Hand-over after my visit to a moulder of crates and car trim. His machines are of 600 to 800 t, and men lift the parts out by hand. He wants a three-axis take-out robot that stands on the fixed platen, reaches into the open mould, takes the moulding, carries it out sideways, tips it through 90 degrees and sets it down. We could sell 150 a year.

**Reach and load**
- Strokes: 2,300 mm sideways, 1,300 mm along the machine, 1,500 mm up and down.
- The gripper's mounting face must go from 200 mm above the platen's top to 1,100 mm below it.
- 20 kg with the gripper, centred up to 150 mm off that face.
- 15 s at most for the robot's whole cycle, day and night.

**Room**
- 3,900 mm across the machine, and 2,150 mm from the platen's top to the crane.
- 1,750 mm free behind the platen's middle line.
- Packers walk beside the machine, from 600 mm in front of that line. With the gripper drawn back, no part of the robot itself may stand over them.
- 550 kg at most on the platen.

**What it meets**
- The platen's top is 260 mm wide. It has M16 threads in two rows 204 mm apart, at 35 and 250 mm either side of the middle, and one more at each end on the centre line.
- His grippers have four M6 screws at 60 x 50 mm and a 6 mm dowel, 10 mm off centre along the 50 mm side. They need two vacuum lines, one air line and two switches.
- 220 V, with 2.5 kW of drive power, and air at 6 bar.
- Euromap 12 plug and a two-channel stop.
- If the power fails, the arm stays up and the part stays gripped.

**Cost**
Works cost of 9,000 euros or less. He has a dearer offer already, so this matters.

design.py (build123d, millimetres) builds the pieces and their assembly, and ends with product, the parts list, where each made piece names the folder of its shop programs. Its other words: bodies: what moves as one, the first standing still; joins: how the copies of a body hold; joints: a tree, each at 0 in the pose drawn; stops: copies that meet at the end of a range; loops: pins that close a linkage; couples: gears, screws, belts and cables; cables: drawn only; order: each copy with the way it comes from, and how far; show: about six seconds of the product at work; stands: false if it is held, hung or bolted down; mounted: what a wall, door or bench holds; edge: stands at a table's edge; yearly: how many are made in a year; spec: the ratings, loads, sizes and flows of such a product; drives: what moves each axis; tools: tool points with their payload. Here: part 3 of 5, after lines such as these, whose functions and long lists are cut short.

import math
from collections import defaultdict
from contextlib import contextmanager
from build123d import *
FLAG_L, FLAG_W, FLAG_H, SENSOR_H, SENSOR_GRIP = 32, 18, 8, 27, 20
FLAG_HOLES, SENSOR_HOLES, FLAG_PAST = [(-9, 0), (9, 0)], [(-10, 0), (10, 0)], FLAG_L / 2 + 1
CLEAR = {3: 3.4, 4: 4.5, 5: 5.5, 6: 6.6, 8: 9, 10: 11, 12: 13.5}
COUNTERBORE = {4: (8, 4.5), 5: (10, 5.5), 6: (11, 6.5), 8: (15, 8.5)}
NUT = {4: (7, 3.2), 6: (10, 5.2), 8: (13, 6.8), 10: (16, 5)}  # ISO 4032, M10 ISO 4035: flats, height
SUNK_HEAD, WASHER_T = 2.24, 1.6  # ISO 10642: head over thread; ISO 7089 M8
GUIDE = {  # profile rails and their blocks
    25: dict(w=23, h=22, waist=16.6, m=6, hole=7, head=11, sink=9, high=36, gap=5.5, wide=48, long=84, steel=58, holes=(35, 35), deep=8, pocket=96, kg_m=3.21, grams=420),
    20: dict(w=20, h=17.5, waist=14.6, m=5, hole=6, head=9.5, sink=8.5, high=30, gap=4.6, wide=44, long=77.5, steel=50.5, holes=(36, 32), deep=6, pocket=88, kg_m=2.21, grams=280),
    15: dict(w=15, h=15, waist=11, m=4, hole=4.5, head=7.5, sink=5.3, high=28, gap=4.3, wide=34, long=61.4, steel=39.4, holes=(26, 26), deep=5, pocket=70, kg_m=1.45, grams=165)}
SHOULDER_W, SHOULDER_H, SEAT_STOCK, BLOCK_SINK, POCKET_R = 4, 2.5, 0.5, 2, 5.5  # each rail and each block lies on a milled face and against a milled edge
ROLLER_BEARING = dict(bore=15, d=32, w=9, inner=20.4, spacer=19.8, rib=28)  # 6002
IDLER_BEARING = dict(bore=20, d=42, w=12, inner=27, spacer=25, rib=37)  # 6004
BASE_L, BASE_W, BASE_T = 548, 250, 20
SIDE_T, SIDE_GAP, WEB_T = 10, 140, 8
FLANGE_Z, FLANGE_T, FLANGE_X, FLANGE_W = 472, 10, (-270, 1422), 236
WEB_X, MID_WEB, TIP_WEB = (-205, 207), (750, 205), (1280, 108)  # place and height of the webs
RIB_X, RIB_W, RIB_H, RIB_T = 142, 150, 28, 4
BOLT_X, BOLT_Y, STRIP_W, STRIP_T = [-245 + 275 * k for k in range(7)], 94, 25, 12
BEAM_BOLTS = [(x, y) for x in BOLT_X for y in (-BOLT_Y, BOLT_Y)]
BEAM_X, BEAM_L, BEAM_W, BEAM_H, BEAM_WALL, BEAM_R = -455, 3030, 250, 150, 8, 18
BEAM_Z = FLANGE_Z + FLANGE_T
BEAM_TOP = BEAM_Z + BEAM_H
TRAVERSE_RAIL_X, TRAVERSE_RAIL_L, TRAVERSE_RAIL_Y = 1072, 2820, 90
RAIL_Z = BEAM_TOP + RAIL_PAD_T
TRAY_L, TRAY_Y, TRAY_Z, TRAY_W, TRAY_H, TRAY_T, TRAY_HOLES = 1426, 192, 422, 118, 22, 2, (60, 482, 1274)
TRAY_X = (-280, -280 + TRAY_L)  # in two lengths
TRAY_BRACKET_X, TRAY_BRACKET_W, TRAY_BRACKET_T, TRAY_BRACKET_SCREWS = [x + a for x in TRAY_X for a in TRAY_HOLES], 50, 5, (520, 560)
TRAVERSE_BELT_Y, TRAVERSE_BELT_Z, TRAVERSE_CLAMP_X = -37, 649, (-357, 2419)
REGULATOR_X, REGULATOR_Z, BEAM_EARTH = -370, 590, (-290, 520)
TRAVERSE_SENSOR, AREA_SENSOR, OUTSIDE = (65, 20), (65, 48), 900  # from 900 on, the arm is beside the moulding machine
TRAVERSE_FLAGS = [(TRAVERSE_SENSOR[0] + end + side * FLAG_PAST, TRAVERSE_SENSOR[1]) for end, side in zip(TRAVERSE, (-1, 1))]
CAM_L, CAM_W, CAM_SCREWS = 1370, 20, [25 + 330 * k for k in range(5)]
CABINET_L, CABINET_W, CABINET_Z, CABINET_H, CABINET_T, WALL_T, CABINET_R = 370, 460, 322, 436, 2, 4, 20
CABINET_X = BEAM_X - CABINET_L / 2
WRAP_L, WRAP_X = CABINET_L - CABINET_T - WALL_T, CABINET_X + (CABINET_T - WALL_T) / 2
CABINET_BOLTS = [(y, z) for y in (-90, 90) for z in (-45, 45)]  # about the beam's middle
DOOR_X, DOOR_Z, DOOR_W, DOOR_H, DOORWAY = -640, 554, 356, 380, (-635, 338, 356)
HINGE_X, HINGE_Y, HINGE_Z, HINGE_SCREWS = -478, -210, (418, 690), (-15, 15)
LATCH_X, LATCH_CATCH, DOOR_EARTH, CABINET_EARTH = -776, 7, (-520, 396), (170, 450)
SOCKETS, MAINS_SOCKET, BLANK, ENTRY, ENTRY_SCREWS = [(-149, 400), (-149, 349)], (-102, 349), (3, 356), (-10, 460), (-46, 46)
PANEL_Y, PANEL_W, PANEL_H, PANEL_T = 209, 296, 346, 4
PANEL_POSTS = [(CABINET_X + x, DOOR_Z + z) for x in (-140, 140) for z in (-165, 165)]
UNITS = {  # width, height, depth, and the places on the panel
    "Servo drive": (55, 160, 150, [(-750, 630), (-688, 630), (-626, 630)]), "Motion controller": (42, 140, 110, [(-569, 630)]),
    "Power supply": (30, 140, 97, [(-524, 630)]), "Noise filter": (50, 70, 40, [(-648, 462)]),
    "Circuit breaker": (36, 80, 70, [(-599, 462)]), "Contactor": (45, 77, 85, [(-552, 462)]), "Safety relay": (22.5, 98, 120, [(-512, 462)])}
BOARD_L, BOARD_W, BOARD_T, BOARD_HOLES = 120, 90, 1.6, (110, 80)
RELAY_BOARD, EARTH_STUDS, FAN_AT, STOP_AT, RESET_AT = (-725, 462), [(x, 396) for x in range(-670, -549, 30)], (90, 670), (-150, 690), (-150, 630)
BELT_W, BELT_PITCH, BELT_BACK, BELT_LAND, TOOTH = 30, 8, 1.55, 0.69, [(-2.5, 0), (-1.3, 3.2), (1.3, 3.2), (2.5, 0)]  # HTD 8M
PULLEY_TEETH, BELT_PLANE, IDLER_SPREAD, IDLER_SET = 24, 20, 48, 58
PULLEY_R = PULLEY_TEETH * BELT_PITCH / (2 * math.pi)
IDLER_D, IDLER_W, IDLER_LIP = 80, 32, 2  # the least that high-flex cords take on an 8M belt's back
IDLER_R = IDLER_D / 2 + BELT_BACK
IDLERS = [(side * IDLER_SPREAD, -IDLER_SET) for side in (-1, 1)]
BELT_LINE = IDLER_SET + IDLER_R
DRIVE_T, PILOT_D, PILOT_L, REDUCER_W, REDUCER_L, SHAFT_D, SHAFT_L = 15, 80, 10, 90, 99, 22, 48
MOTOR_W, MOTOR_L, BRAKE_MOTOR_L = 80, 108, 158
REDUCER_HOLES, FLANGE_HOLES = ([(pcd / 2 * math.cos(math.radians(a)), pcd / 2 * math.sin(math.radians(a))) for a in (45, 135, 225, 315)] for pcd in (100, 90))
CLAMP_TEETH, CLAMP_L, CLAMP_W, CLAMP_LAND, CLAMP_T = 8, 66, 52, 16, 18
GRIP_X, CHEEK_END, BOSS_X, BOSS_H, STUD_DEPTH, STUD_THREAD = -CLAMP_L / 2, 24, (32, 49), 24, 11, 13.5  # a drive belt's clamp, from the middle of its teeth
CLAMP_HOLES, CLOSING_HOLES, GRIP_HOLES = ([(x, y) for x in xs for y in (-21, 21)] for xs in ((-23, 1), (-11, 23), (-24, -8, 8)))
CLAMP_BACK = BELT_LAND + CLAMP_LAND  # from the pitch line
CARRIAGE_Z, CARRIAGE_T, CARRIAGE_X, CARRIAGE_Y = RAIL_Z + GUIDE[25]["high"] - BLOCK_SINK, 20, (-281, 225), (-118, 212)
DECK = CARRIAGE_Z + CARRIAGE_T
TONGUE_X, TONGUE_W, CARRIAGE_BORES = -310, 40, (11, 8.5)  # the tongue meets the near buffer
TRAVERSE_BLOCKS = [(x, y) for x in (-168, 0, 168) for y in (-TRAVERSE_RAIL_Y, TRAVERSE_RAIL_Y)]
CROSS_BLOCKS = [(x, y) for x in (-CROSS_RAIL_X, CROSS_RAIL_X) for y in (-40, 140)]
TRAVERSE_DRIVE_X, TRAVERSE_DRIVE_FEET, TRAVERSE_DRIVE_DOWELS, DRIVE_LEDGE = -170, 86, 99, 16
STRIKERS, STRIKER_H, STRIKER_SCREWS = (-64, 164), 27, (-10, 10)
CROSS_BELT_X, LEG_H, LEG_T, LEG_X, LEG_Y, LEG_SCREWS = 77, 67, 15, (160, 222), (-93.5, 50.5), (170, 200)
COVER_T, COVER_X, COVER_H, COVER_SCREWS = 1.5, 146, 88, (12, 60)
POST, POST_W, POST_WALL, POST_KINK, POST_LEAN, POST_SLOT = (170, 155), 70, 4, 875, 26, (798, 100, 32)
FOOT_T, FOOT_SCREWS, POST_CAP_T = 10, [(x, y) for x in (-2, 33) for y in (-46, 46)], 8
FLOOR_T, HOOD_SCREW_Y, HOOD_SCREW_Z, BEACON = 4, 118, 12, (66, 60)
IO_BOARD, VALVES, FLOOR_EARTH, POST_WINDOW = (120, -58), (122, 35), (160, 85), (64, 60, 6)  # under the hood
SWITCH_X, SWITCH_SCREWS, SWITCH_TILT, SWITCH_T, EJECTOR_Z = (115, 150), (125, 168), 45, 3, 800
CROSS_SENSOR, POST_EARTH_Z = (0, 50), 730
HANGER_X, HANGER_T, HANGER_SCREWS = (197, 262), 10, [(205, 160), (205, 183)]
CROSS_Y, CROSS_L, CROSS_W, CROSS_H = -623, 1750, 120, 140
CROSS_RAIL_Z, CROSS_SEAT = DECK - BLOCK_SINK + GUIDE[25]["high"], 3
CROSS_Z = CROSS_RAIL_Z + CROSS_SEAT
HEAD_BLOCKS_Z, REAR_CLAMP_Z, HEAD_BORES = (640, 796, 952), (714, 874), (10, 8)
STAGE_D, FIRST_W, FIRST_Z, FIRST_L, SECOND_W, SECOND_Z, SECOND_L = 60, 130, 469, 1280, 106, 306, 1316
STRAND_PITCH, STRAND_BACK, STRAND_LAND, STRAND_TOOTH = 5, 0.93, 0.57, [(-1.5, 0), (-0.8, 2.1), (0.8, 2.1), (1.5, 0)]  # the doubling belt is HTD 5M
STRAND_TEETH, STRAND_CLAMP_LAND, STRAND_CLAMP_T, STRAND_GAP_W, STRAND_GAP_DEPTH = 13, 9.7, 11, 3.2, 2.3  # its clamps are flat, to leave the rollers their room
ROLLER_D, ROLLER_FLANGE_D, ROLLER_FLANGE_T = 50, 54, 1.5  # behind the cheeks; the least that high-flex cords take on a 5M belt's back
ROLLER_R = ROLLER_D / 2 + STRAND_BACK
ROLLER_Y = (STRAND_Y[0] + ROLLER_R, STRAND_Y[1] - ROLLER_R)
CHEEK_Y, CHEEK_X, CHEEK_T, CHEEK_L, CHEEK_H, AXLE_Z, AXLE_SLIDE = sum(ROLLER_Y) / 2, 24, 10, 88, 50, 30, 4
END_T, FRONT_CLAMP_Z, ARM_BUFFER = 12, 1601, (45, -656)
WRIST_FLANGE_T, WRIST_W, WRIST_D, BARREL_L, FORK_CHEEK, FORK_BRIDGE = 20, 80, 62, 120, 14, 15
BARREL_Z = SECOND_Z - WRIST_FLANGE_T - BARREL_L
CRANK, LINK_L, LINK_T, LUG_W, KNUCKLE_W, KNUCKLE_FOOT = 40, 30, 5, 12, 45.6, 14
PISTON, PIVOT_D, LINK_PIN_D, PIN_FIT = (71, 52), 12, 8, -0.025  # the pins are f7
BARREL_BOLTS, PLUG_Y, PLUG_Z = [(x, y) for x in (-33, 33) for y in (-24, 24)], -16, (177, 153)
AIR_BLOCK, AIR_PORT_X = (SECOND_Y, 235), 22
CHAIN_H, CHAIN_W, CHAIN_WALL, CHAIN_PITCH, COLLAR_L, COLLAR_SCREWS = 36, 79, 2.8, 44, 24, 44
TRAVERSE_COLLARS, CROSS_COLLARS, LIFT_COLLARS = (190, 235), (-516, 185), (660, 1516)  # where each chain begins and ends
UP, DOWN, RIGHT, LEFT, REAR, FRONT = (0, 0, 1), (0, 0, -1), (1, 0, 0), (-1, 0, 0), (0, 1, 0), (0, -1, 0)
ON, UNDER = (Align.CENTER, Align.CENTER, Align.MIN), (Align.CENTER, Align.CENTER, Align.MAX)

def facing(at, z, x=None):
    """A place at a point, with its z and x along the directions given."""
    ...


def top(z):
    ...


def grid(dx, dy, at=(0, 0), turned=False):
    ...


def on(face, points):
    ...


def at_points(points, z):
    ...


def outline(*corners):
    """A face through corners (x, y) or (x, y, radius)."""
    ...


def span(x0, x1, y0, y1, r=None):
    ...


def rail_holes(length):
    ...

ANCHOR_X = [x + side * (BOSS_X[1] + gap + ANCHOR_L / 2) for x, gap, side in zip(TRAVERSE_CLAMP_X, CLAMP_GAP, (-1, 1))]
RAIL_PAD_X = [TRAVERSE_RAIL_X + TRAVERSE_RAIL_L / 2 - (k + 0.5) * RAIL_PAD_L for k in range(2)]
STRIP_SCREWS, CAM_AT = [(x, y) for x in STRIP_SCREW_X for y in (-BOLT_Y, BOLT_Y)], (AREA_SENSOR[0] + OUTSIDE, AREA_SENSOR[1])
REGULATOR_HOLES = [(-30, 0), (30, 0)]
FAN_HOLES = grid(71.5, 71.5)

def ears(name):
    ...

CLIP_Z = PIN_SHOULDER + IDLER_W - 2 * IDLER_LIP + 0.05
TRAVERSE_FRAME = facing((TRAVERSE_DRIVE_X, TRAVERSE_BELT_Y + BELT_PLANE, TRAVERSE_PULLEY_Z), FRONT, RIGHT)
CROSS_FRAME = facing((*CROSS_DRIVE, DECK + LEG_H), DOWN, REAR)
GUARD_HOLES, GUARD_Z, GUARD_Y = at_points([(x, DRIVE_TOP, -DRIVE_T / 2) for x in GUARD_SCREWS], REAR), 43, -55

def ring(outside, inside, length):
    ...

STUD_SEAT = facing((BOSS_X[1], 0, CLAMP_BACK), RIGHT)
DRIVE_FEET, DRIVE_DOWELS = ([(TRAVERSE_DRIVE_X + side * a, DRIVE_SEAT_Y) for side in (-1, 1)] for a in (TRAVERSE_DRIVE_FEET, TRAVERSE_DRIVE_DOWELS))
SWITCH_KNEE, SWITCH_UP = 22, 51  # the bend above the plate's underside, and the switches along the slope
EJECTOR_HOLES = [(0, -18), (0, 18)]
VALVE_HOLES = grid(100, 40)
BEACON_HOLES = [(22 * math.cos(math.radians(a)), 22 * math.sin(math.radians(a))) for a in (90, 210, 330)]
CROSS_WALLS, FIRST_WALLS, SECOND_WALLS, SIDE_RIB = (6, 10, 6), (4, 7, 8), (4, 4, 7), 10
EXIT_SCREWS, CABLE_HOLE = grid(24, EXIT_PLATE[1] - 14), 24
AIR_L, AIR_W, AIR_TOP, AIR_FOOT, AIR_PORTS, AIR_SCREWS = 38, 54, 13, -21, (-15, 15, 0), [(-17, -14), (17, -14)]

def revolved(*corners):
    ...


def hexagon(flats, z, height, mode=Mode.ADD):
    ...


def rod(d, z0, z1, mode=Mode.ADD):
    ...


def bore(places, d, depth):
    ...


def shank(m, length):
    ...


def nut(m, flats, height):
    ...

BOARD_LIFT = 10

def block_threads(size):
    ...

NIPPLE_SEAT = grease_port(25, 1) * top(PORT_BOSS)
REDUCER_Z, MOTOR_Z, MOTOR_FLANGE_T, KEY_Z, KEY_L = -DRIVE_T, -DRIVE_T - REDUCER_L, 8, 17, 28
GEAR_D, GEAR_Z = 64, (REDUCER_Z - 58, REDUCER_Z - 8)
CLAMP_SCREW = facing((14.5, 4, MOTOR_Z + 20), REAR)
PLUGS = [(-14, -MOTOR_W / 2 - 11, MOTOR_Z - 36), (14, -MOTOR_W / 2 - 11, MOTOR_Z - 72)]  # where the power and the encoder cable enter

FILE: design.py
def make_reducer_case():
    with BuildPart() as case:
        for width, z, height in ((REDUCER_W, REDUCER_Z, -44), (MOTOR_W, MOTOR_Z, 13)):
            with BuildSketch(Plane.XY.offset(z)):
                RectangleRounded(width, width, 7)
            extrude(amount=height)
        rod(74, MOTOR_Z, REDUCER_Z)
        rod(PILOT_D - 0.03, REDUCER_Z, REDUCER_Z + PILOT_L)
        rod(SHAFT_D + 0.1, MOTOR_Z, 0, Mode.SUBTRACT)
        rod(GEAR_D + 0.1, *GEAR_Z, Mode.SUBTRACT)
        rod(44.1, MOTOR_Z, GEAR_Z[0], Mode.SUBTRACT)
        rod(70.03, MOTOR_Z, MOTOR_Z + 3.5, Mode.SUBTRACT)
        bore([CLAMP_SCREW * top(36)], 10, 36)  # for the key of the input's clamp
        bore(on(top(REDUCER_Z), REDUCER_HOLES), 6, 14)
        bore(at_points([(*p, MOTOR_Z) for p in FLANGE_HOLES], DOWN), 5, 13)
    return case.part


def key_shape(play=0):
    with BuildSketch(Plane(facing((0, SHAFT_D / 2 - 3.5, KEY_Z), REAR, UP))) as shape:
        SlotOverall(KEY_L + play, 6)
    return shape.sketch


def make_key():
    with BuildPart() as key:
        extrude(key_shape(), 6)
    return key.part


def make_reducer_output():
    with BuildPart() as output:
        low, high, end = GEAR_Z[0] + 0.05, GEAR_Z[1] - 0.05, REDUCER_Z + SHAFT_L
        revolved((0, low), (GEAR_D / 2, low), (GEAR_D / 2, high), (SHAFT_D / 2, high), (SHAFT_D / 2, end - 1), (SHAFT_D / 2 - 1, end), (0, end))
        extrude(key_shape(0.2), 6, mode=Mode.SUBTRACT)
    return output.part


def make_reducer_input():
    with BuildPart() as hub:
        rod(44, MOTOR_Z + 5, GEAR_Z[0] - 0.05)
        rod(19, MOTOR_Z, MOTOR_Z + 37, Mode.SUBTRACT)
        with Locations(top(MOTOR_Z)):  # slit of the clamp
            Box(25, 1.5, 40, align=(Align.MIN, Align.CENTER, Align.MIN), mode=Mode.SUBTRACT)
        bore([CLAMP_SCREW * top(20)], 9.5, 20)
        bore([CLAMP_SCREW], CLEAR[5], 4)
        bore([CLAMP_SCREW], 5, 24)
    return hub.part


def make_motor(length):
    end = MOTOR_Z - length
    with BuildPart() as motor:
        with BuildSketch(Plane.XY.offset(MOTOR_Z)):
            RectangleRounded(MOTOR_W, MOTOR_W, 6)
        extrude(amount=-length)
        chamfer(motor.faces().sort_by(Axis.Z)[0].edges(), 2)
        with BuildSketch(Plane.XY.offset(end)):  # the corners are hollowed for the screws
            for x, y in FLANGE_HOLES:
                with Locations((x * 1.14, y * 1.14)):
                    RectangleRounded(20, 20, 5)
        extrude(amount=length - MOTOR_FLANGE_T, mode=Mode.SUBTRACT)
        for z in (MOTOR_Z - 16, end + 24):  # seams of the flange and of the encoder's cap
            with BuildSketch(Plane.XY.offset(z)):
                Rectangle(MOTOR_W + 2, MOTOR_W + 2)
                Rectangle(MOTOR_W - 1.6, MOTOR_W - 1.6, mode=Mode.SUBTRACT)
            extrude(amount=1, mode=Mode.SUBTRACT)
        for x, y, z in PLUGS:  # round angle plugs
            with Locations(facing((x, -MOTOR_W / 2 + 1, z - 17), FRONT)):
                Cylinder(12, 23, align=ON)
            with Locations((x, y, z)):
                Cylinder(7, 17, align=UNDER)
        rod(70, MOTOR_Z, MOTOR_Z + 3)
        rod(19.1, end + 26, MOTOR_Z + 3, Mode.SUBTRACT)
        rod(44.1, MOTOR_Z - 70, MOTOR_Z - 12, Mode.SUBTRACT)
        bore(on(top(MOTOR_Z), FLANGE_HOLES), 6, MOTOR_FLANGE_T)
    return motor.part


def make_rotor():
    with BuildPart() as rotor:
        rod(19, MOTOR_Z - 80, MOTOR_Z + 35)
        rod(44, MOTOR_Z - 69.95, MOTOR_Z - 12.05)
    return rotor.part


SET_SCREWS = [facing((0, SHAFT_D / 2 + 2.5 + 8, BELT_PLANE), REAR), facing((SHAFT_D / 2 + 8, 0, BELT_PLANE), RIGHT)]  # on the key, and on the shaft


def make_pulley():
    face, r = BELT_W + 3, PULLEY_R - BELT_LAND
    z0, z1 = BELT_PLANE - face / 2, BELT_PLANE + face / 2
    with BuildPart() as pulley:
        with BuildSketch(Plane.XY.offset(z0)):
            Circle(r - 0.03)
            with PolarLocations(r, PULLEY_TEETH):
                Polygon((0.3, 3.1), (-3.4, 1.6), (-3.4, -1.6), (0.3, -3.1), align=None, mode=Mode.SUBTRACT)
        extrude(amount=face)
        rod(66, z0 - 1.5, z0)
        rod(66, z1, z1 + 1.5)
        rod(SHAFT_D + 0.02, 0, z1 + 2, Mode.SUBTRACT)
        Box(6.02, SHAFT_D / 2 + 2.8, z1 + 2, align=(Align.CENTER, Align.MIN, Align.MIN), mode=Mode.SUBTRACT)
        bore([p * top(12) for p in SET_SCREWS], 5.5, 8)
        bore([p * top(4) for p in SET_SCREWS], 5, 13)
    return pulley.part


def make_belt(start, end):
    """The straight run, from the middle of one clamp at x = 0 to that of the other, its teeth toward -y."""
    teeth = [((k + 0.5) * BELT_PITCH + x, -BELT_LAND - y) for k in range(-CLAMP_TEETH // 2, round((end - start) / BELT_PITCH) + CLAMP_TEETH // 2) for x, y in TOOTH]
    with BuildPart() as belt:
        extrude(top(-BELT_W / 2) * outline(*teeth, (teeth[-1][0], BELT_BACK), (teeth[0][0], BELT_BACK)), BELT_W)
    return belt.part


def make_bight():
    idler = Vector(IDLERS[1])
    across = idler.normalized().rotate(Axis.Z, math.degrees(math.acos((PULLEY_R + IDLER_R) / idler.length)))  # square to the strand between them
    faces = ((IDLER_D / 2, PULLEY_R + BELT_BACK), (IDLER_R + BELT_LAND, PULLEY_R - BELT_LAND))
    with BuildPart() as bight:
        with BuildSketch(Plane.XY.offset(BELT_PLANE)):
            with BuildLine():
                for on_idler, on_pulley in faces:
                    RadiusArc(idler - (0, on_idler), idler - across * on_idler, on_idler)
                    Line(idler - across * on_idler, across * on_pulley)
                    RadiusArc(across * on_pulley, (0, on_pulley), -on_pulley)
                Line(*[idler - (0, r) for r, _ in faces])
                Line(*[(0, r) for _, r in faces])
            make_face()
            mirror(about=Plane.YZ)
            add(span(-IDLER_D, IDLER_D, -2 * BELT_LINE, 0.3 + BELT_BACK - BELT_LINE), mode=Mode.SUBTRACT)
        extrude(amount=BELT_W / 2, both=True)
    return bight.part


ROLLER_Z = (FIRST_Z - END_T - AXLE_Z, FIRST_Z + FIRST_L + END_T + AXLE_Z)


def make_doubling_belt():
    """From one clamp on the head round the four rollers to the other, with its teeth outward; drawn with x to the rear and y up."""
    (low, high), (front, rear), grip = ROLLER_Z, ROLLER_Y, STRAND_TEETH * STRAND_PITCH / 2
    across, around = round((rear - front) / STRAND_PITCH), round(ROLLER_R * math.pi / 2 / STRAND_PITCH)
    between = [k * (rear - front) / across for k in range(1, across)]

    def strand(clamp):
        return [z for z in range(clamp % STRAND_PITCH, high - 3, STRAND_PITCH) if z > low + 3]

    def roller(y, z, start):
        return [(y, z, start - 90 * k / around) for k in range(around + 1)]

    teeth = ([(front, z, 90) for z in strand(FRONT_CLAMP_Z)] + roller(front, high, 90) + [(front + y, high, 0) for y in between] + roller(rear, high, 0)
             + [(rear, z, -90) for z in strand(REAR_CLAMP_Z[0])[::-1]] + roller(rear, low, -90) + [(rear - y, low, 180) for y in between] + roller(front, low, 180))
    rim = [Vector(y, z) + Vector(a, ROLLER_R + STRAND_LAND + b).rotate(Axis.Z, angle) for y, z, angle in teeth for a, b in STRAND_TOOTH]
    with BuildPart() as belt:
        extrude(top(-BELT_W / 2) * outline(*[(p.X, p.Y) for p in rim]), BELT_W)
        extrude(span(front - ROLLER_D / 2, rear + ROLLER_D / 2, low - ROLLER_D / 2, high + ROLLER_D / 2, ROLLER_D / 2), BELT_W, both=True, mode=Mode.SUBTRACT)
        extrude(span(rear, rear + ROLLER_D, REAR_CLAMP_Z[0] + grip, REAR_CLAMP_Z[1] - grip), BELT_W, both=True, mode=Mode.SUBTRACT)
    return belt.part


# ================================================================ bought pieces: drag chains
def link_marks(w, h, seams, cheeks):
    """The seams between the links, and the hollows in their side plates."""
    with BuildPart() as seam:
        Box(4, w + 2, h + 2)
        Box(4, w - 2.6, h - 2.6, mode=Mode.SUBTRACT)
    with BuildPart() as hollow:
        extrude(Plane.XZ.offset(w / 2 - 1.2) * outline((-15, 0), (-4, 5 - h / 2), (4, 5 - h / 2), (15, 0), (4, h / 2 - 5), (-4, h / 2 - 5)), 2)
    add([p * seam.part for p in seams] + [p * Rot(0, 0, a) * hollow.part for p in cheeks for a in (0, 180)], mode=Mode.SUBTRACT)


def make_chain_end(length):
    """Along x, from its collar."""
    links = range(COLLAR_L + CHAIN_PITCH // 2, length - CHAIN_PITCH // 2 + 4, CHAIN_PITCH)
    with BuildPart() as chain:
        Box(length, CHAIN_W, CHAIN_H, align=(Align.MIN, Align.CENTER, Align.CENTER))
        if links:
            link_marks(CHAIN_W, CHAIN_H, [Pos(x + CHAIN_PITCH / 2, 0) for x in links], [Pos(x, 0) for x in links])
        Box(COLLAR_L, 2 * COLLAR_SCREWS + 8, CHAIN_H, align=(Align.MIN, Align.CENTER, Align.CENTER))
        Box(2 * length, CHAIN_W - 2 * CHAIN_WALL, CHAIN_H - 2 * CHAIN_WALL, mode=Mode.SUBTRACT)
        bore(on(top(CHAIN_H / 2), [(COLLAR_L / 2, y) for y in (-COLLAR_SCREWS, COLLAR_SCREWS)]), CLEAR[4], CHAIN_H)
    return chain.part


def make_chain_bend(r, lower, upper):
    """The origin is the bend's centre; the runs go toward -x, at z = -r and z = r."""
    w, h, wall, count = CHAIN_W - 2 * CHAIN_WALL - 0.2, CHAIN_H - 2 * CHAIN_WALL - 0.2, 2.2, round(math.pi * r / CHAIN_PITCH)

    def band(depth):
        with BuildSketch(Plane.XZ) as side:
            Circle(r + depth / 2)
            Circle(r - depth / 2, mode=Mode.SUBTRACT)
            add(span(0, 2 * r, -2 * r, 2 * r), mode=Mode.INTERSECT)
            add([span(-length, 0, z - depth / 2, z + depth / 2) for length, z in ((lower, -r), (upper, r))])
        return side.sketch

    def marks(start):
        straight = [Pos(-x, 0, z) for length, z in ((lower, -r), (upper, r)) for x in range(CHAIN_PITCH - round(start * CHAIN_PITCH), length - 20, CHAIN_PITCH)]
        return straight + [Rot(0, 180 * (k + start) / count, 0) * top(r) for k in range(count + (start == 0))]

    with BuildPart() as chain:
        extrude(band(h), w / 2, both=True)
        extrude(band(h - 2 * wall), w / 2 - wall, both=True, mode=Mode.SUBTRACT)
        link_marks(w, h, marks(0), marks(0.5))
    return chain.part


# ================================================================ bought pieces: air
ROD_END = BARREL_Z - 7
BARREL_PORTS = [facing((14, WRIST_D / 2, z), REAR, DOWN) for z in (BARREL_L - 16, BARREL_L - 32)]
TOOL_SOCKET, TOOL_SOCKET_HOLES, TOOL_SOCKET_T = facing((-13, WRIST_D / 2, 11), REAR, LEFT), [(-9, 0), (9, 0)], 20
BARREL_THREADS = [(at_points([(WRIST_W / 2, y, AIR_BLOCK[1] + z - BARREL_Z) for y, z in AIR_SCREWS], RIGHT), 5, 8), (BARREL_PORTS, 5, 4.6), (on(TOOL_SOCKET, TOOL_SOCKET_HOLES), 4, 7)]
REED_AT = [facing((x, WRIST_D / 2, z), REAR, UP) for x, z in ((-27, 36), (-18, 88))]


def make_barrel():
    with BuildPart() as barrel:
        with BuildSketch():
            RectangleRounded(WRIST_W, WRIST_D, 3)
        extrude(amount=BARREL_L)
        with BuildSketch(Plane.XY.offset(22)):  # an oval piston
            SlotOverall(*PISTON)
        extrude(amount=82, mode=Mode.SUBTRACT)
        rod(20.06, 0, 24, Mode.SUBTRACT)
        bore(on(top(BARREL_L), BARREL_BOLTS), CLEAR[6], BARREL_L)
        for holes in BARREL_THREADS:
            bore(*holes)
        bore([facing((WRIST_W / 2, PLUG_Y, PLUG_Z[0] - BARREL_Z), RIGHT)], 4, 1.5)  # the plug of its cushion's drilling
        with Locations(*REED_AT):
            Box(24, 5, 4, align=UNDER, mode=Mode.SUBTRACT)
    return barrel.part


def make_piston():
    end = ROD_END - BARREL_Z
    with BuildPart() as piston:
        with BuildSketch(Plane.XY.offset(81.95)):
            SlotOverall(PISTON[0] - 0.06, PISTON[1] - 0.06)
        extrude(amount=22)
        rod(20, end, 83)
        rod(10, end, end + 24, Mode.SUBTRACT)
    return piston.part

def make_tool_socket():  # for the gripper's two switches; its mouth looks down
    with BuildPart() as socket:
        extrude(span(-15, 15, -9, 9, 2), TOOL_SOCKET_T)
        with Locations(facing((0, 0, TOOL_SOCKET_T / 2), FRONT)):
            Cylinder(7, 22, align=ON)
        bore([facing((0, -22, TOOL_SOCKET_T / 2), FRONT)], 11, 10)
        bore(on(top(TOOL_SOCKET_T), TOOL_SOCKET_HOLES), CLEAR[4], TOOL_SOCKET_T)
    return socket.part


def make_eye_bolt():
    """DIN 444: the eye about z, the shank along y."""
    with BuildPart() as bolt:
        Cylinder(9, LUG_W)
        with Locations(facing((0, 0, 0), REAR)):
            Cylinder(5, 40, align=ON)
        Cylinder(5, LUG_W, mode=Mode.SUBTRACT)
    return bolt.part


def make_reed_switch():
    with BuildPart() as switch:
        with Locations(top(-4)):
            Box(24, 5, 6, align=ON)
    return switch.part


FITTING_H, THROTTLE_OUTLET = 19, (0, -22, 11)


def make_fitting():
    with BuildPart() as fitting:
        revolved((1.5, -5), (3, -5), (3, 0), (5.9, 0), (5.9, 16.5), (4.5, 16.5), (4.5, 17.5), (5.5, 17.5), (5.5, FITTING_H), (3.05, FITTING_H), (3.05, 2), (1.5, 2))
        extrude(outline(*[(6.9 * math.cos(k * math.pi / 3), 6.9 * math.sin(k * math.pi / 3)) for k in range(6)]), 4)
        rod(3, 0, 2, Mode.SUBTRACT)
        rod(6.1, 2, 4, Mode.SUBTRACT)
    return fitting.part


def make_throttle():  # a one-way flow control with an elbow for the tube
    with BuildPart() as throttle:
        revolved((0, 28), (4, 28), (4, 23), (2, 23), (2, 19), (5, 19), (5, 0), *shank(5, 4))
        with Locations(facing((0, 0, THROTTLE_OUTLET[2]), FRONT)):
            Cylinder(5.5, -THROTTLE_OUTLET[1], align=ON)
        bore([facing(THROTTLE_OUTLET, FRONT)], 6.1, 14)
    return throttle.part


EJECTOR_PORTS = [(-20, z, x) for z in (56, 25, 10) for x in (8, 23)]  # air in, vacuum to the gripper, vacuum to the switch


def make_ejector():
    """Two vacuum generators with their silencers; it lies on z = 0 with y up."""
    with BuildPart() as ejector:
        extrude(span(-8, 34, -30, 34, 3), 31)
        extrude(span(6, 30, 34, 66, 3), 31)
        for x, y, z in EJECTOR_PORTS:
            with Locations(facing((x, y, z), RIGHT)):
                Cylinder(6.5, 30, align=ON)
            bore([facing((x, y, z), LEFT)], 6.1, 12)
        with Locations(*at_points([(20, -30, z) for z in (8, 23)], FRONT)):
            Cylinder(7, 45, align=ON)
        bore(on(top(31), EJECTOR_HOLES), CLEAR[4], 31)
    return ejector.part


SWITCH_W, SWITCH_HOLES, SWITCH_PORT = 32, [(-10, -10), (10, 10)], 20


def make_vacuum_switch():
    with BuildPart() as switch:
        Box(SWITCH_W, SWITCH_W, SWITCH_W, align=ON)
        fillet(switch.edges().filter_by(Axis.Z), 2)
        with Locations(Pos(0, 4, SWITCH_W)):  # display
            Box(24, 14, 0.8, align=UNDER, mode=Mode.SUBTRACT)
        rod(11, -SWITCH_PORT, 0)
        bore([facing((0, 0, -SWITCH_PORT), DOWN)], 6.1, 12)
        bore(at_points([(*p, 0) for p in SWITCH_HOLES], DOWN), 3, 6)
    return switch.part


VALVE_X, VALVE_BASE_H, VALVE_H = (-33, -11, 11, 33), 26, 64


def make_valve_block():  # wrist, two vacuum circuits and gripper
    with BuildPart() as block:
        extrude(span(-56, 56, -26, 26, 3), VALVE_BASE_H)
        with Locations(*[(x, 0, VALVE_BASE_H) for x in VALVE_X]):
            Box(18, 52, VALVE_H - VALVE_BASE_H, align=ON)
        bore(on(top(VALVE_H), [(x, 18) for x in VALVE_X] + [(VALVE_X[0], 4)]), 6.1, 12)
        bore([facing((0, 26, VALVE_BASE_H / 2), REAR)], 8.1, 14)
        bore(on(top(VALVE_BASE_H), VALVE_HOLES), CLEAR[4], VALVE_BASE_H)
    return block.part


REGULATOR_INLET, REGULATOR_OUTLET = facing((22, 0, 28), RIGHT), facing((-22, 0, 28), LEFT)


def make_regulator():  # with filter bowl, knob and gauge; it lies on z = 0 with y up
    with BuildPart() as regulator:
        extrude(span(-38, 38, -10, 10, 3), 3)
        extrude(span(-22, 22, -20, 20, 4), 50)
        for way, d, length in ((REAR, 30, 52), (FRONT, 36, 85)):
            with Locations(facing((0, 0, 28), way)):
                Cylinder(d / 2, length, align=ON)
        rod(38, 50, 66)
        bore([REGULATOR_INLET], 10.1, 14)
        bore([REGULATOR_OUTLET], 8.1, 14)
        bore(on(top(3), REGULATOR_HOLES), CLEAR[5], 3)
    return regulator.part


# ================================================================ bought pieces: electrics
EAR_T, BEACON_SEAL, BEACON_FOOT, BEACON_H, ENTRY_T, HINGE_T = 2, 4, 44, 104, 12, 4


def make_unit(name):
    """A unit on the panel: its case with cooling slots, a raised front and two ears"""
    w, h, depth, _ = UNITS[name]
    with BuildPart() as unit:
        extrude(span(-w / 2, w / 2, -h / 2, h / 2, 2), depth - 10)
        extrude(span(-w / 2 + 5, w / 2 - 5, -h / 2 + 6, h / 2 - 6), depth)
        extrude(span(-8, 8, -h / 2 - 12, h / 2 + 12, 3), EAR_T)
        with Locations(*[(x, 0, z) for x in (-w / 2, w / 2) for z in range(15, depth - 20, 12)]):
            Box(2, h * 0.7, 4, mode=Mode.SUBTRACT)
        bore(on(top(EAR_T), ears(name)), CLEAR[4], EAR_T)
    return unit.part


def make_home_switch():  # inductive
    with BuildPart() as switch:
        extrude(span(-15, 15, -9, 9, 2), SENSOR_H)
        bore(on(top(SENSOR_H), SENSOR_HOLES), CLEAR[3], SENSOR_H)
        bore(on(top(SENSOR_H), SENSOR_HOLES), 6, SENSOR_H - SENSOR_GRIP)
    return switch.part


def make_beacon_seal():
    with BuildPart() as seal:
        rod(54, 0, BEACON_SEAL)
        bore(on(top(BEACON_SEAL), BEACON_HOLES), CLEAR[4], BEACON_SEAL)
        rod(14, 0, BEACON_SEAL, Mode.SUBTRACT)
    return seal.part


BEACON_THREADS = at_points([(*p, BEACON_SEAL) for p in BEACON_HOLES], DOWN)


def make_beacon_base():
    with BuildPart() as base:
        revolved((0, BEACON_SEAL), (32, BEACON_SEAL), (34, BEACON_SEAL + 3), (34, BEACON_FOOT), (0, BEACON_FOOT))
        bore(BEACON_THREADS, 4, 12)
    return base.part


def make_beacon_lens():
    with BuildPart() as lens:
        revolved((35, BEACON_FOOT), (35, BEACON_FOOT + 5), (33, BEACON_FOOT + 7), (33, BEACON_H, 31), (0, BEACON_H), (0, BEACON_H - 2), (31, BEACON_H - 2, 29), (31, BEACON_FOOT))
    return lens.part


def make_socket(d):
    """A round panel socket with its cap on."""
    with BuildPart() as socket:
        revolved((0, 20), (0.55 * d, 20, 2), (0.55 * d, 5), (d / 2, 5), (d / 2, -14), (0, -14))
        hexagon(1.3 * d, 0, 5)
        extrude(top(16) * span(-0.8 * d, 0, -0.15 * d, 0.15 * d, 2), 3)  # the cap's tab
    return socket.part


def make_socket_nut(d):
    return nut(d, 1.2 * d, 5)


def make_cable_entry():
    with BuildPart() as frame:
        with BuildSketch():
            RectangleRounded(104, 32, 5)
            RectangleRounded(74, 10, 4, mode=Mode.SUBTRACT)
            with Locations(*[(x, 0) for x in ENTRY_SCREWS]):
                Circle(CLEAR[4] / 2, mode=Mode.SUBTRACT)
        extrude(amount=ENTRY_T)
    return frame.part


def make_grommet():
    r, wall = CABLE_HOLE / 2, SECOND_WALLS[0]
    with BuildPart() as grommet:
        revolved((r - 2, 1.5, 0.7), (r + 1.5, 1.5, 0.7), (r + 1.5, 0), (r, 0), (r, -wall), (r + 1.5, -wall), (r + 1.5, -wall - 1.5, 0.7), (r - 2, -wall - 1.5, 0.7))
    return grommet.part


def make_edge_trim():  # lines the post's slot
    length, width = POST_SLOT[1:]
    with BuildPart() as trim:
        for z, height, over in ((0, 1.5, 3), (0, -POST_WALL, 0), (-POST_WALL, -1.5, 3)):
            with BuildSketch(Plane.XY.offset(z)):
                SlotOverall(length + over, width + over)
                SlotOverall(length - 4, width - 4, mode=Mode.SUBTRACT)
            extrude(amount=height)
    return trim.part


def make_window_trim():  # lines the way from the post into the hood
    length, width, r = POST_WINDOW
    with BuildPart() as trim:
        for z, height, over in ((0, 1.5, 4), (0, -FLOOR_T - POST_CAP_T, 0), (-FLOOR_T - POST_CAP_T, -1.5, 1.6)):
            with BuildSketch(Plane.XY.offset(z)):
                RectangleRounded(length + over, width + over, r + over / 2)
                RectangleRounded(length - 3, width - 3, r - 1.5, mode=Mode.SUBTRACT)
            extrude(amount=height)
    return trim.part


LOCK_T, LUG_T, LUG_BARREL = 0.5, 0.8, (10, 0, 12)


def make_earth_washer():
    return ring(8, 4.3, LOCK_T)


def make_earth_lug():
    with BuildPart() as lug:
        with BuildSketch():
            Circle(4.25)
            add(span(0, LUG_BARREL[0] + 2.5, -2.5, 2.5))
            Circle(2.15, mode=Mode.SUBTRACT)
        extrude(amount=LUG_T)
        with Locations(LUG_BARREL):
            Cylinder(2.4, LUG_BARREL[2], align=UNDER)
    return lug.part


def make_fan():
    with BuildPart() as fan:
        with BuildSketch():
            RectangleRounded(80, 80, 4)
            Circle(38.2, mode=Mode.SUBTRACT)
            with Locations(*FAN_HOLES):
                Circle(2.15, mode=Mode.SUBTRACT)
        extrude(amount=25)
        rod(35, 0, 23)
        Box(78, 4, 3, align=ON)
        Box(4, 78, 3, align=ON)
        with Locations(*[Rot(0, 0, 360 * k / 7) * Pos(26, 0, 14) * Rot(40, 0, 0) for k in range(7)]):
            Box(21, 18, 1.2)
    return fan.part


def make_stop_button():
    with BuildPart() as button:
        revolved((0, 39), (20, 39, 6), (20, 26), (9, 20), (9, 11), (14.75, 11), (14.75, 0), (11, 0), (11, -14), (10, -14), (10, -47), (0, -47))
    return button.part


def make_reset_button():
    with BuildPart() as button:
        revolved((0, 10), (11, 10), (11, 11), (14.75, 11), (14.75, 0), (11, 0), (11, -14), (10, -14), (10, -47), (0, -47))
    return button.part


HINGE_CORNER = BEAM_X - HINGE_X
KNUCKLE_AT = facing((HINGE_CORNER + 3, 0, 3), REAR)
WALL_LEAF_HOLES = at_points([(HINGE_CORNER + HINGE_T, y, -CABINET_W / 2 - CABINET_T - HINGE_Y) for y in HINGE_SCREWS], RIGHT)
DOOR_LEAF_HOLES = on(top(HINGE_T), [(0, y) for y in HINGE_SCREWS])


def make_wall_leaf():
    """It lies round the cabinet's corner; the origin is on the door's face."""
    with BuildPart() as leaf:
        extrude(Plane.YZ.offset(HINGE_CORNER) * span(-24, 24, -35, 3, 2), HINGE_T)
        with Locations(KNUCKLE_AT):
            Cylinder(4.5, 48)
            Cylinder(6, 24, mode=Mode.SUBTRACT)
            Cylinder(2.03, 48, mode=Mode.SUBTRACT)
        bore(WALL_LEAF_HOLES, CLEAR[4], HINGE_T)
    return leaf.part


def make_door_leaf():
    with BuildPart() as leaf:
        extrude(span(-7, HINGE_CORNER - 2, -24, 24, 2), HINGE_T)
        extrude(span(0, HINGE_CORNER + 3, -11.95, 11.95), HINGE_T)
        with Locations(KNUCKLE_AT):
            Cylinder(4.5, 23.9)
            Cylinder(2, 48)
        bore(DOOR_LEAF_HOLES, CLEAR[4], HINGE_T)
    return leaf.part


SPINDLE_D, SPINDLE_SQUARE, LATCH_L, TONGUE_T = 11, 7, 14, 3


def make_latch_case():
    r = SPINDLE_D / 2 + 0.03
    with BuildPart() as case:
        revolved((8, 5), (14, 5, 2), (14, 0), (11, 0), (11, -LATCH_L), (r, -LATCH_L), (r, -4), (8, -4))
    return case.part


TONGUE_Z = -LATCH_L - 0.05 - TONGUE_T


def make_latch_spindle():  # a square for the key, and one for the tongue
    with BuildPart() as spindle:
        revolved((0, -1), (7.9, -1), (7.9, -3.95), (SPINDLE_D / 2, -3.95), (SPINDLE_D / 2, TONGUE_Z + TONGUE_T), (0, TONGUE_Z + TONGUE_T))
        with Locations(top(-1), top(TONGUE_Z + 0.2)):
            Box(SPINDLE_SQUARE, SPINDLE_SQUARE, 5, align=ON)
        bore([facing((0, 0, TONGUE_Z), DOWN)], 5, 11)
    return spindle.part


def make_latch_tongue():  # cranked, to bear behind the doorway
    seat, tip, back = -2 * CABINET_T - 0.02, DOORWAY[0] - DOORWAY[1] / 2 - LATCH_CATCH - LATCH_X, TONGUE_Z
    with BuildPart() as tongue:
        extrude(Plane.XZ * outline((9, back + TONGUE_T), (-17, back + TONGUE_T), (-22, seat), (tip, seat), (tip, seat - TONGUE_T), (-24, seat - TONGUE_T), (-19, back), (9, back)), 9, both=True)
        Box(SPINDLE_SQUARE + 0.04, SPINDLE_SQUARE + 0.04, -2 * back, mode=Mode.SUBTRACT)
    return tongue.part


# ================================================================ fitting: each copy's place, body and step
PLACES, BODIES, ORDER, JOINS, JOINTS, COUPLES, MOTORS = defaultdict(list), defaultdict(list), [], [], [], [], {}


class Bench:
    """The body that is being built, and the list that its steps go to."""
    body, steps = "frame", ORDER


def normal(at, sign=1):
    return tuple(round(sign * v, 6) + 0 for v in at.z_axis.direction)


def place(name, places, body=None):
    first = len(PLACES[name])
    PLACES[name] += places
    names = [f"{name}-{first + k + 1}" for k in range(len(places))]
    BODIES[body or Bench.body] += names
    return names


def fit(names, way, travel):
    """travel: a length along the way, or a list of such a length and further straight moves."""
    moves = {"path": [[travel[0] * v for v in way], *map(list, travel[1:])]} if isinstance(travel, list) else {"from": list(way), "travel": travel}
    Bench.steps.append({"put": names} | moves)
    return names


def put(name, places, way, travel, body=None):
    return fit(place(name, places, body), way, travel)


def lay(names, how="threaded"):
    Bench.steps.append({"put": names, "in_place": how})
    return names


def run_in(name, places, travel, body=None):
    """Each copy comes in along its own z."""
    return [copy for way in dict.fromkeys(map(normal, places)) for copy in put(name, [p for p in places if normal(p) == way], way, travel, body)]


def cap(m, length, places):
    return run_in(f"Cap screw M{m}x{length}", places, length + 2)


def button(m, length, places):
    return run_in(f"Button screw M{m}x{length}", places, length + 2)


def nuts(m, places, travel=10):
    return run_in(f"Nut M{m}", places, travel)


def join(how, these, those):
    JOINS.extend([a, b, how] for a in these for b in those)


def joint(name, kind, parent, child, at, axis, limits=None, **more):
    JOINTS.append({"name": name, "type": kind, "on": parent, "moves": child, "at": list(at), "axis": list(axis)} | ({"range": list(limits)} if limits else {}) | more)


@contextmanager
def group(name, way, travel, body=None):
    """Built aside, and then put as one."""
    outer, parent = Bench.steps, Bench.body
    Bench.steps, Bench.body = [], body or parent
    yield
    ORDER.append({"group": name, "steps": Bench.steps})
    Bench.steps, Bench.body = outer, parent
    fit(["@" + name], way, travel)


def fit_rails(name, size, length, faces, screw):
    g = GUIDE[size]
    put(name, faces, normal(faces[0]), 30)
    cap(g["m"], screw, [p for face in faces for p in on(face * top(g["h"] - g["sink"]), [(x, 0) for x in rail_holes(length)])])


def slide_blocks(size, faces, way, travel, body=None):
    for face in faces:
        parts = [copy for name in ("Block", "End caps", "Seals") for copy in place(f"{name} {size}", [face], body)]
        fit(parts + place("Grease nipple", [face * NIPPLE_SEAT] * (size == 25), body), way, travel)


def screw_blocks(size, faces, grip, screw):
    cap(GUIDE[size]["m"], screw, [face * p * top(grip) for face in faces for p in block_threads(size)])


def fit_blocks(size, faces, grip, screw):
    """Each is pushed against its pocket's milled edge as its screws are tightened."""
    slide_blocks(size, faces, normal(faces[0], -1), 45)
    screw_blocks(size, faces, grip, screw)


def fit_wheel(name, piece, at, way, travel):
    bearing, kind = (IDLER_BEARING, "Idler") if piece == "Idler" else (ROLLER_BEARING, "Bearing")
    with group(name, way, travel):
        roller = put(piece, [at], normal(at), 10, name)
        for z, side in ((IDLER_LIP, -1), (IDLER_W - IDLER_LIP - bearing["w"], 1)):
            outer = place(f"{kind} outer ring", [at * top(z)], name)
            fit(outer + place(f"{kind} inner ring", [at * top(z)]), normal(at, side), IDLER_W)
            join("press", outer, roller)
            if side < 0:
                put(f"{kind} spacer", [at * top(z + bearing["w"])], normal(at), IDLER_W)
    joint(name, "hinge", Bench.body, name, at.position, normal(at))


def fit_drive(axis, frame, kind, ratio, turn=0):
    """Reducer, pulley, idlers and motor on a drive plate."""
    out, back, wheel, rotor, stand = normal(frame), normal(frame, -1), f"{axis} pulley", f"{axis} rotor", frame * Rot(0, 0, turn)
    put(f"{axis.capitalize()} drive plate", [frame], out, 10)
    output, hub = place(f"{kind} reducer output", [frame], wheel), place(f"{kind} reducer input", [frame], rotor)
    fit(place(f"{kind} reducer case", [frame]) + output + hub, back, SHAFT_L + 5)
    cap(6, 20, on(frame * top(-COUNTERBORE[6][1]), REDUCER_HOLES))
    put("Key", [frame], normal(frame * SET_SCREWS[0]), 10, wheel)
    pulley = put("Pulley", [frame], out, SHAFT_L, wheel)
    run_in("Set screw M5x8", [frame * p for p in SET_SCREWS], 25, wheel)
    put("Idler pin", on(frame, IDLERS), out, 10)
    cap(12, 30, [frame * facing((*p, -DRIVE_T), DOWN) for p in IDLERS])
    for k, p in enumerate(IDLERS):
        fit_wheel(f"{axis} idler {k + 1}", "Idler", frame * Pos(*p, BELT_PLANE - IDLER_W / 2), out, 40)
    lay(place("Circlip", on(frame * top(CLIP_Z), IDLERS)), "opened")
    MOTORS[axis] = place(f"{kind} motor", [stand]) + place(f"{kind} rotor", [frame], rotor)
    fit(MOTORS[axis], back, 45)
    cap(5, 16, [frame * facing((*p, MOTOR_Z - MOTOR_FLANGE_T), DOWN) for p in FLANGE_HOLES])
    run_in("Cap screw M5x12", [frame * CLAMP_SCREW], 60, rotor)
    join("clamp", hub, MOTORS[axis][1:])
    for body in (wheel, rotor):
        joint(body, "hinge", Bench.body, body, frame.position, out)
    COUPLES.append({"follows": rotor, "drive": wheel, "ratio": ratio, "between": hub + output, "unit": True})
    return pulley


def belt_clamps(frame, ends):
    """ends: along the drive's x."""
    return [frame * facing((x, -BELT_LINE - CLAMP_BACK, BELT_PLANE), REAR, (side, 0, 0)) for x, side in zip(ends, (-1, 1))]


def fit_clamp(at, anchor, gap, holes):
    """Screwed tight to its anchor, or with a gap to be drawn up by nut and lock nut; anchor: the thickness that holds it."""
    put("Belt clamp", [at], normal(at), 25)
    seats, reach = on(at * STUD_SEAT * top(gap + anchor + WASHER_T), holes), STUD_DEPTH + gap + anchor + WASHER_T
    run_in("Washer M8", [p * top(-WASHER_T) for p in seats], 10)
    if gap:
        length = 5 * math.ceil((reach + 2 * NUT[8][1] + 1) / 5)
        run_in(f"Stud M8x{length}", [p * top(length - reach) for p in seats], reach + 2)
        for k in range(2):
            nuts(8, [p * top(k * NUT[8][1]) for p in seats], 20)
    else:
        cap(8, round(reach), seats)


def fit_belt(axis, frame, pulley, clamps, driver, sense):
    start = (frame.inverse() * clamps[0]).position.X
    run, bight = lay(place(f"{axis.capitalize()} belt", [frame * Pos(start, -BELT_LINE, BELT_PLANE)]) + place("Belt bight", [frame], driver))
    put("Clamp cap", [clamp * top(CLAMP_T) for clamp in clamps], normal(clamps[0]), 5)
    button(5, 12, [p for clamp in clamps for p in on(clamp * top(CLAMP_T + 3), GRIP_HOLES)])
    COUPLES.append({"follows": f"{axis} pulley", "drive": axis, "ratio": sense * 360 / (PULLEY_TEETH * BELT_PITCH), "between": pulley + [run], "belt": bight})


def fit_flags(places):
    run_in("Sensor flag", places, 10)
    cap(4, 10, [p for at in places for p in on(at * top(FLAG_H - COUNTERBORE[4][1]), FLAG_HOLES)])


def fit_switches(places):
    run_in("Home switch", places, 10)
    cap(3, 25, [p for at in places for p in on(at * top(SENSOR_GRIP), SENSOR_HOLES)])


def fit_guard(frame):
    put("Pulley guard", [frame * top(GUARD_Z)], normal(frame * GUARD_HOLES[0]), 90)
    button(4, 8, [frame * p * top(COVER_T) for p in GUARD_HOLES])


def fit_earth(at):
    """A lug on a serrated washer, on bare metal. Gives the lug's top face, and the mouth of its barrel."""
    put("Earth washer", [at], normal(at), 30)
    put("Earth lug", [at * top(LOCK_T)], normal(at), 30)
    return at * top(LOCK_T + LUG_T), tuple((at * top(LOCK_T) * Pos(*LUG_BARREL)).position)


def fit_earth_screw(at, length=8):
    seat, mouth = fit_earth(at)
    button(4, length, [seat])
    return mouth


def fit_earth_stud(at):
    """Through the cabinet's sheet, whose inside is at."""
    button(4, 8, [at * facing((0, 0, -CABINET_T), DOWN)])
    seat, mouth = fit_earth(at)
    nuts(4, [seat], 30)
    return mouth


def fit_board(name, at):
    holes = grid(*BOARD_HOLES)
    run_in("Board standoff", on(at, holes), 10)
    put(name, [at * top(BOARD_LIFT)], normal(at), 10)
    button(3, 6, on(at * top(BOARD_LIFT + BOARD_T), holes))


def fit_chain(axis, bend, ends, parent, drive, ratio, limits):
    """ends: name, place and body of each end."""
    body = f"{axis} chain"
    lay([place(name, [at], holder)[0] for name, at, holder in ends] + place(f"{axis.capitalize()} chain bend", [bend], body))
    joint(body, "slide", parent, body, bend.position, JOINT_AXES[axis], sorted(ratio * v for v in limits))
    COUPLES.append({"follows": body, "drive": drive, "ratio": ratio, "cable": True})


def collar(at, side=1, under=0):
    """The seats of a chain end's two screws."""
    return [at * facing((COLLAR_L / 2, y, side * (CHAIN_H / 2 + under)), (0, 0, side)) for y in (-COLLAR_SCREWS, COLLAR_SCREWS)]


JOINT_AXES, BEAM_MIDDLE, CROSS_MIDDLE = {"traverse": RIGHT, "cross": REAR, "lift": UP}, BEAM_Z + BEAM_H / 2, CROSS_Z + CROSS_H / 2

# ---------------------------------------------------------------- pedestal and traverse beam
base = put("Base plate", [Pos()], UP, 10)
sides = put("Pedestal side", [facing((0, y, 0), FRONT) for y in (-SIDE_GAP / 2, SIDE_GAP / 2 + SIDE_T)], UP, 10)
webs = [copy for name, xs in (("Web", WEB_X), ("Mid web", MID_WEB[:1]), ("Tip web", TIP_WEB[:1]))
        for copy in put(name, [facing((x - WEB_T / 2, 0, FLANGE_Z), RIGHT) for x in xs], UP, FLANGE_Z)]
ribs = [copy for side in (-1, 1) for copy in put("Rib", [facing((x, side * (SIDE_GAP / 2 + SIDE_T + RIB_H), (FLANGE_Z + BASE_T) / 2), (0, -side, 0)) for x in (-RIB_X, RIB_X)], (0, side, 0), 60)]
flange = put("Top flange", [top(FLANGE_Z)], UP, 10)
join("weld", sides, base + webs + flange)
join("weld", ribs, base + flange)

with group("traverse beam", UP, 20):
    tube = put("Traverse beam", [Pos(BEAM_X, 0, BEAM_MIDDLE)], UP, 10)
    put("Nut strip", [Pos(BOLT_X[0] - STRIP_W, y, BEAM_Z + BEAM_WALL + STRIP_T / 2) for y in (-BOLT_Y, BOLT_Y)], LEFT, BEAM_L)
    run_in("Sunk screw M6x20", at_points([(*p, BEAM_Z) for p in STRIP_SCREWS], DOWN), 22)
    join("weld", tube, put("Beam end plate", [facing((BEAM_X, 0, BEAM_MIDDLE), RIGHT)], LEFT, 15))
    for x in RAIL_PAD_X:
        join("weld", tube, put("Rail pad", [facing((x, side * TRAVERSE_RAIL_Y, BEAM_TOP), UP, (side, 0, 0)) for side in (-1, 1)], UP, 10))
    fit_rails("Traverse rail", 25, TRAVERSE_RAIL_L, [Pos(TRAVERSE_RAIL_X, y, RAIL_Z) for y in (-TRAVERSE_RAIL_Y, TRAVERSE_RAIL_Y)], 25)
    fit_flags(on(top(BEAM_TOP), TRAVERSE_FLAGS))
    put("Cam strip", [Pos(*CAM_AT, BEAM_TOP + FLAG_H / 2)], UP, 10)
    run_in("Sunk screw M4x16", [Pos(CAM_AT[0] + x, CAM_AT[1], BEAM_TOP + FLAG_H) for x in CAM_SCREWS], 18)
    BEAM_LUG = fit_earth_screw(facing((BEAM_EARTH[0], BEAM_W / 2, BEAM_EARTH[1]), REAR))
for side in (-1, 1):
    bolts = at_points([(x, y, FLANGE_Z) for x, y in BEAM_BOLTS if side * y > 0], DOWN)
    put("Spring washer", bolts, DOWN, [10, (0, side * 60, 0)])
    put("Cap screw M12x35", [p * top(2.5) for p in bolts], DOWN, [40, (0, side * 60, 0)])

put("Tray bracket", [Pos(x, TRAY_Y, TRAY_Z - TRAY_BRACKET_T) for x in TRAY_BRACKET_X], REAR, 10)
cap(6, 16, at_points([(x, BEAM_W / 2 + TRAY_BRACKET_T, z) for x in TRAY_BRACKET_X for z in TRAY_BRACKET_SCREWS], REAR))
for x in TRAY_X:
    put("Chain tray", [Pos(x, TRAY_Y, TRAY_Z)], REAR, 140)
TRAY_EARTHS = [(x + TRAY_HOLES[0], COLLAR_SCREWS) for x in TRAY_X]
TRAY_LUGS = [fit_earth_screw(Pos(x, TRAY_Y + y, TRAY_Z + TRAY_T), 10) for x, y in TRAY_EARTHS]
button(4, 8, [Pos(x, TRAY_Y + y, TRAY_Z + TRAY_T) for x in TRAY_BRACKET_X for y in (-COLLAR_SCREWS, COLLAR_SCREWS) if x != TRAVERSE_COLLARS[0] + COLLAR_L / 2 and (x, y) not in TRAY_EARTHS])
REGULATOR = facing((REGULATOR_X, BEAM_W / 2, REGULATOR_Z), REAR, LEFT)
put("Filter regulator", [REGULATOR], REAR, 10)
cap(5, 12, on(REGULATOR * top(3), REGULATOR_HOLES))

# ---------------------------------------------------------------- cabinet
INNER_WALL, END_WALL = facing((BEAM_X, 0, 0), RIGHT), facing((BEAM_X - CABINET_L, 0, 0), LEFT, FRONT)
PANEL, DOOR = facing((0, PANEL_Y, 0), FRONT), facing((0, -CABINET_W / 2 - CABINET_T, 0), FRONT)
RELAY_FACE, FAN = PANEL * Pos(*RELAY_BOARD) * Rot(0, 0, 90), facing((BEAM_X - CABINET_L + CABINET_T, *FAN_AT), RIGHT)
with group("cabinet", LEFT, 20):
    cabinet = put("Cabinet wrap", [Pos(WRAP_X, 0, CABINET_Z)], UP, 10)
    join("weld", cabinet, put("Cabinet wall", [INNER_WALL * Pos(0, CABINET_Z, -WALL_T)], RIGHT, 10) + put("Cabinet end", [INNER_WALL * Pos(0, CABINET_Z, -CABINET_L)], LEFT, 10)
         + put("Cabinet roof", [Pos(CABINET_X, 0, CABINET_Z + CABINET_H)], UP, 10))
    for size, places in (("Signal", SOCKETS), ("Mains", [MAINS_SOCKET])):
        put(f"{size} socket", on(INNER_WALL, places), RIGHT, 20)
        put(f"{size} socket nut", on(INNER_WALL * top(-WALL_T - 5), places), LEFT, [30, (-60, 0, 90), (0, -200, 0)])
    put("Cable entry", [INNER_WALL * Pos(*ENTRY)], RIGHT, 10)
    button(4, 16, on(INNER_WALL * Pos(*ENTRY, ENTRY_T), [(x, 0) for x in ENTRY_SCREWS]))
    put("Fan", [FAN], RIGHT, [30, (0, -400, 0)])
    button(4, 35, [FAN * facing((*p, -CABINET_T), DOWN) for p in FAN_HOLES])
    nuts(4, on(FAN * top(25), FAN_HOLES))
cap(8, 16, at_points([(BEAM_X - WALL_T, y, BEAM_MIDDLE + z) for y, z in CABINET_BOLTS], LEFT))
put("Panel standoff", [facing((x, PANEL_Y + PANEL_T, z), REAR) for x, z in PANEL_POSTS], FRONT, 10)
button(4, 8, at_points([(x, CABINET_W / 2, z) for x, z in PANEL_POSTS], REAR))
with group("panel", FRONT, CABINET_W):
    put("Panel", [PANEL * Pos(CABINET_X, DOOR_Z, -PANEL_T)], FRONT, 10)
    for name, unit in UNITS.items():
        put(name, on(PANEL, unit[3]), FRONT, 10)
        button(4, 6, [p for at in on(PANEL * top(EAR_T), unit[3]) for p in on(at, ears(name))])
    seats, PANEL_LUGS = zip(*map(fit_earth, on(PANEL, EARTH_STUDS)))
    button(4, 6, seats)
    fit_board("Relay board", RELAY_FACE)
button(4, 10, on(PANEL, PANEL_POSTS))
CABINET_LUG = fit_earth_stud(facing((BEAM_X - CABINET_L + CABINET_T, *CABINET_EARTH), RIGHT))
for name, (y, z) in (("Stop button", STOP_AT), ("Reset button", RESET_AT)):
    put(name, [END_WALL * Pos(-y, z)], LEFT, 55)
    put(f"{name} nut", [END_WALL * Pos(-y, z, -CABINET_T - 5)], RIGHT, [100, (0, -150, 0)])
HINGES, LATCH, INSIDE = on(DOOR, [(HINGE_X, z) for z in HINGE_Z]), DOOR * Pos(LATCH_X, DOOR_Z), facing((0, 0, -CABINET_T), DOWN)
with group("door", RIGHT, [LATCH_CATCH + 0.5, (0, -45, 0)], "door"):  # hooked in by its tongue
    door = put("Door", [DOOR * Pos(DOOR_X, DOOR_Z, -CABINET_T)], FRONT, 10)
    for at in HINGES:
        fit(place("Hinge door leaf", [at]) + place("Hinge wall leaf", [at], "frame"), FRONT, 45)
    button(4, 10, [at * p for at in HINGES for p in DOOR_LEAF_HOLES])
    nuts(4, [at * Pos(0, y) * INSIDE for at in HINGES for y in HINGE_SCREWS])
    DOOR_LUG = fit_earth_stud(DOOR * Pos(*DOOR_EARTH) * INSIDE)
    latch = fit(place("Latch case", [LATCH]) + place("Latch spindle", [LATCH], "latch"), FRONT, 20)
    put("Latch nut", [LATCH * INSIDE], REAR, 20)
    tongue = put("Latch tongue", [LATCH], REAR, 20, "latch")
    run_in("Button screw M5x8", [LATCH * facing((0, 0, TONGUE_Z), DOWN)], 10, "latch")
button(4, 8, [at * p for at in HINGES for p in WALL_LEAF_HOLES])

# ---------------------------------------------------------------- carriage
SWITCH_FACE = facing((0, CARRIAGE_Y[0], CARRIAGE_Z), FRONT)
SWITCHES = on(SWITCH_FACE * Pos(0, SWITCH_KNEE, 2 * SWITCH_T) * Rot(SWITCH_TILT, 0, 0) * top(-SWITCH_T), [(x, SWITCH_UP) for x in SWITCH_X])
SUNK = CARRIAGE_T - CARRIAGE_BORES[1]

with group("carriage", RIGHT, TRAVERSE_RAIL_L + 100, "carriage"):
    carriage = put("Carriage plate", [top(CARRIAGE_Z)], UP, 10)
    join("press", carriage, put("Dowel 6x30", on(top(DECK + DRIVE_LEDGE - 30), DRIVE_DOWELS), UP, 20))
    put("Drive leg", [facing((LEG_X[0], y, DECK), FRONT) for y in LEG_Y], UP, 10)
    cap(6, 25, at_points([(x, y, DECK - SUNK) for x in LEG_SCREWS for y in LEG_Y], DOWN))
    fit_blocks(25, on(top(RAIL_Z), TRAVERSE_BLOCKS), SUNK - BLOCK_SINK, 16)
    fit_blocks(25, [facing((*p, CROSS_RAIL_Z), DOWN, REAR if p[1] < 0 else FRONT) for p in CROSS_BLOCKS], SUNK - BLOCK_SINK, 16)
    with group("traverse drive", UP, 60):
        traverse_pulley = fit_drive("traverse", TRAVERSE_FRAME, "Travel", 10, turn=180)
    cap(8, 35, on(top(DECK + DRIVE_LEDGE), DRIVE_FEET))
    put("Striker", [facing((0, y, DECK), UP, REAR) for y in STRIKERS], UP, 10)
    cap(6, 30, [Pos(0, a + b, DECK + STRIKER_H - COUNTERBORE[6][1]) for a in STRIKERS for b in STRIKER_SCREWS])
    with group("cross drive", UP, 60):
        cross_pulley = fit_drive("cross", CROSS_FRAME, "Travel", 10)
    cap(6, 20, [Pos(x, y, DECK + LEG_H + DRIVE_T - COUNTERBORE[6][1]) for x in LEG_SCREWS for y in LEG_Y])
    put("Chain hanger", [top(CARRIAGE_Z - HANGER_T)], DOWN, 10)
    cap(5, 16, at_points([(*p, CARRIAGE_Z - HANGER_T + COUNTERBORE[5][1]) for p in HANGER_SCREWS], DOWN))
    fit_switches([facing((*p, CARRIAGE_Z), DOWN, RIGHT) for p in (TRAVERSE_SENSOR, AREA_SENSOR)] + [facing((*CROSS_SENSOR, DECK), UP, REAR)])
Bench.body = "frame"
anchors = [facing((x, TRAVERSE_BELT_Y, BEAM_TOP), UP, (side, 0, 0)) for x, side in zip(ANCHOR_X, (-1, 1))]
clamps = belt_clamps(TRAVERSE_FRAME, [x - TRAVERSE_DRIVE_X for x in TRAVERSE_CLAMP_X])
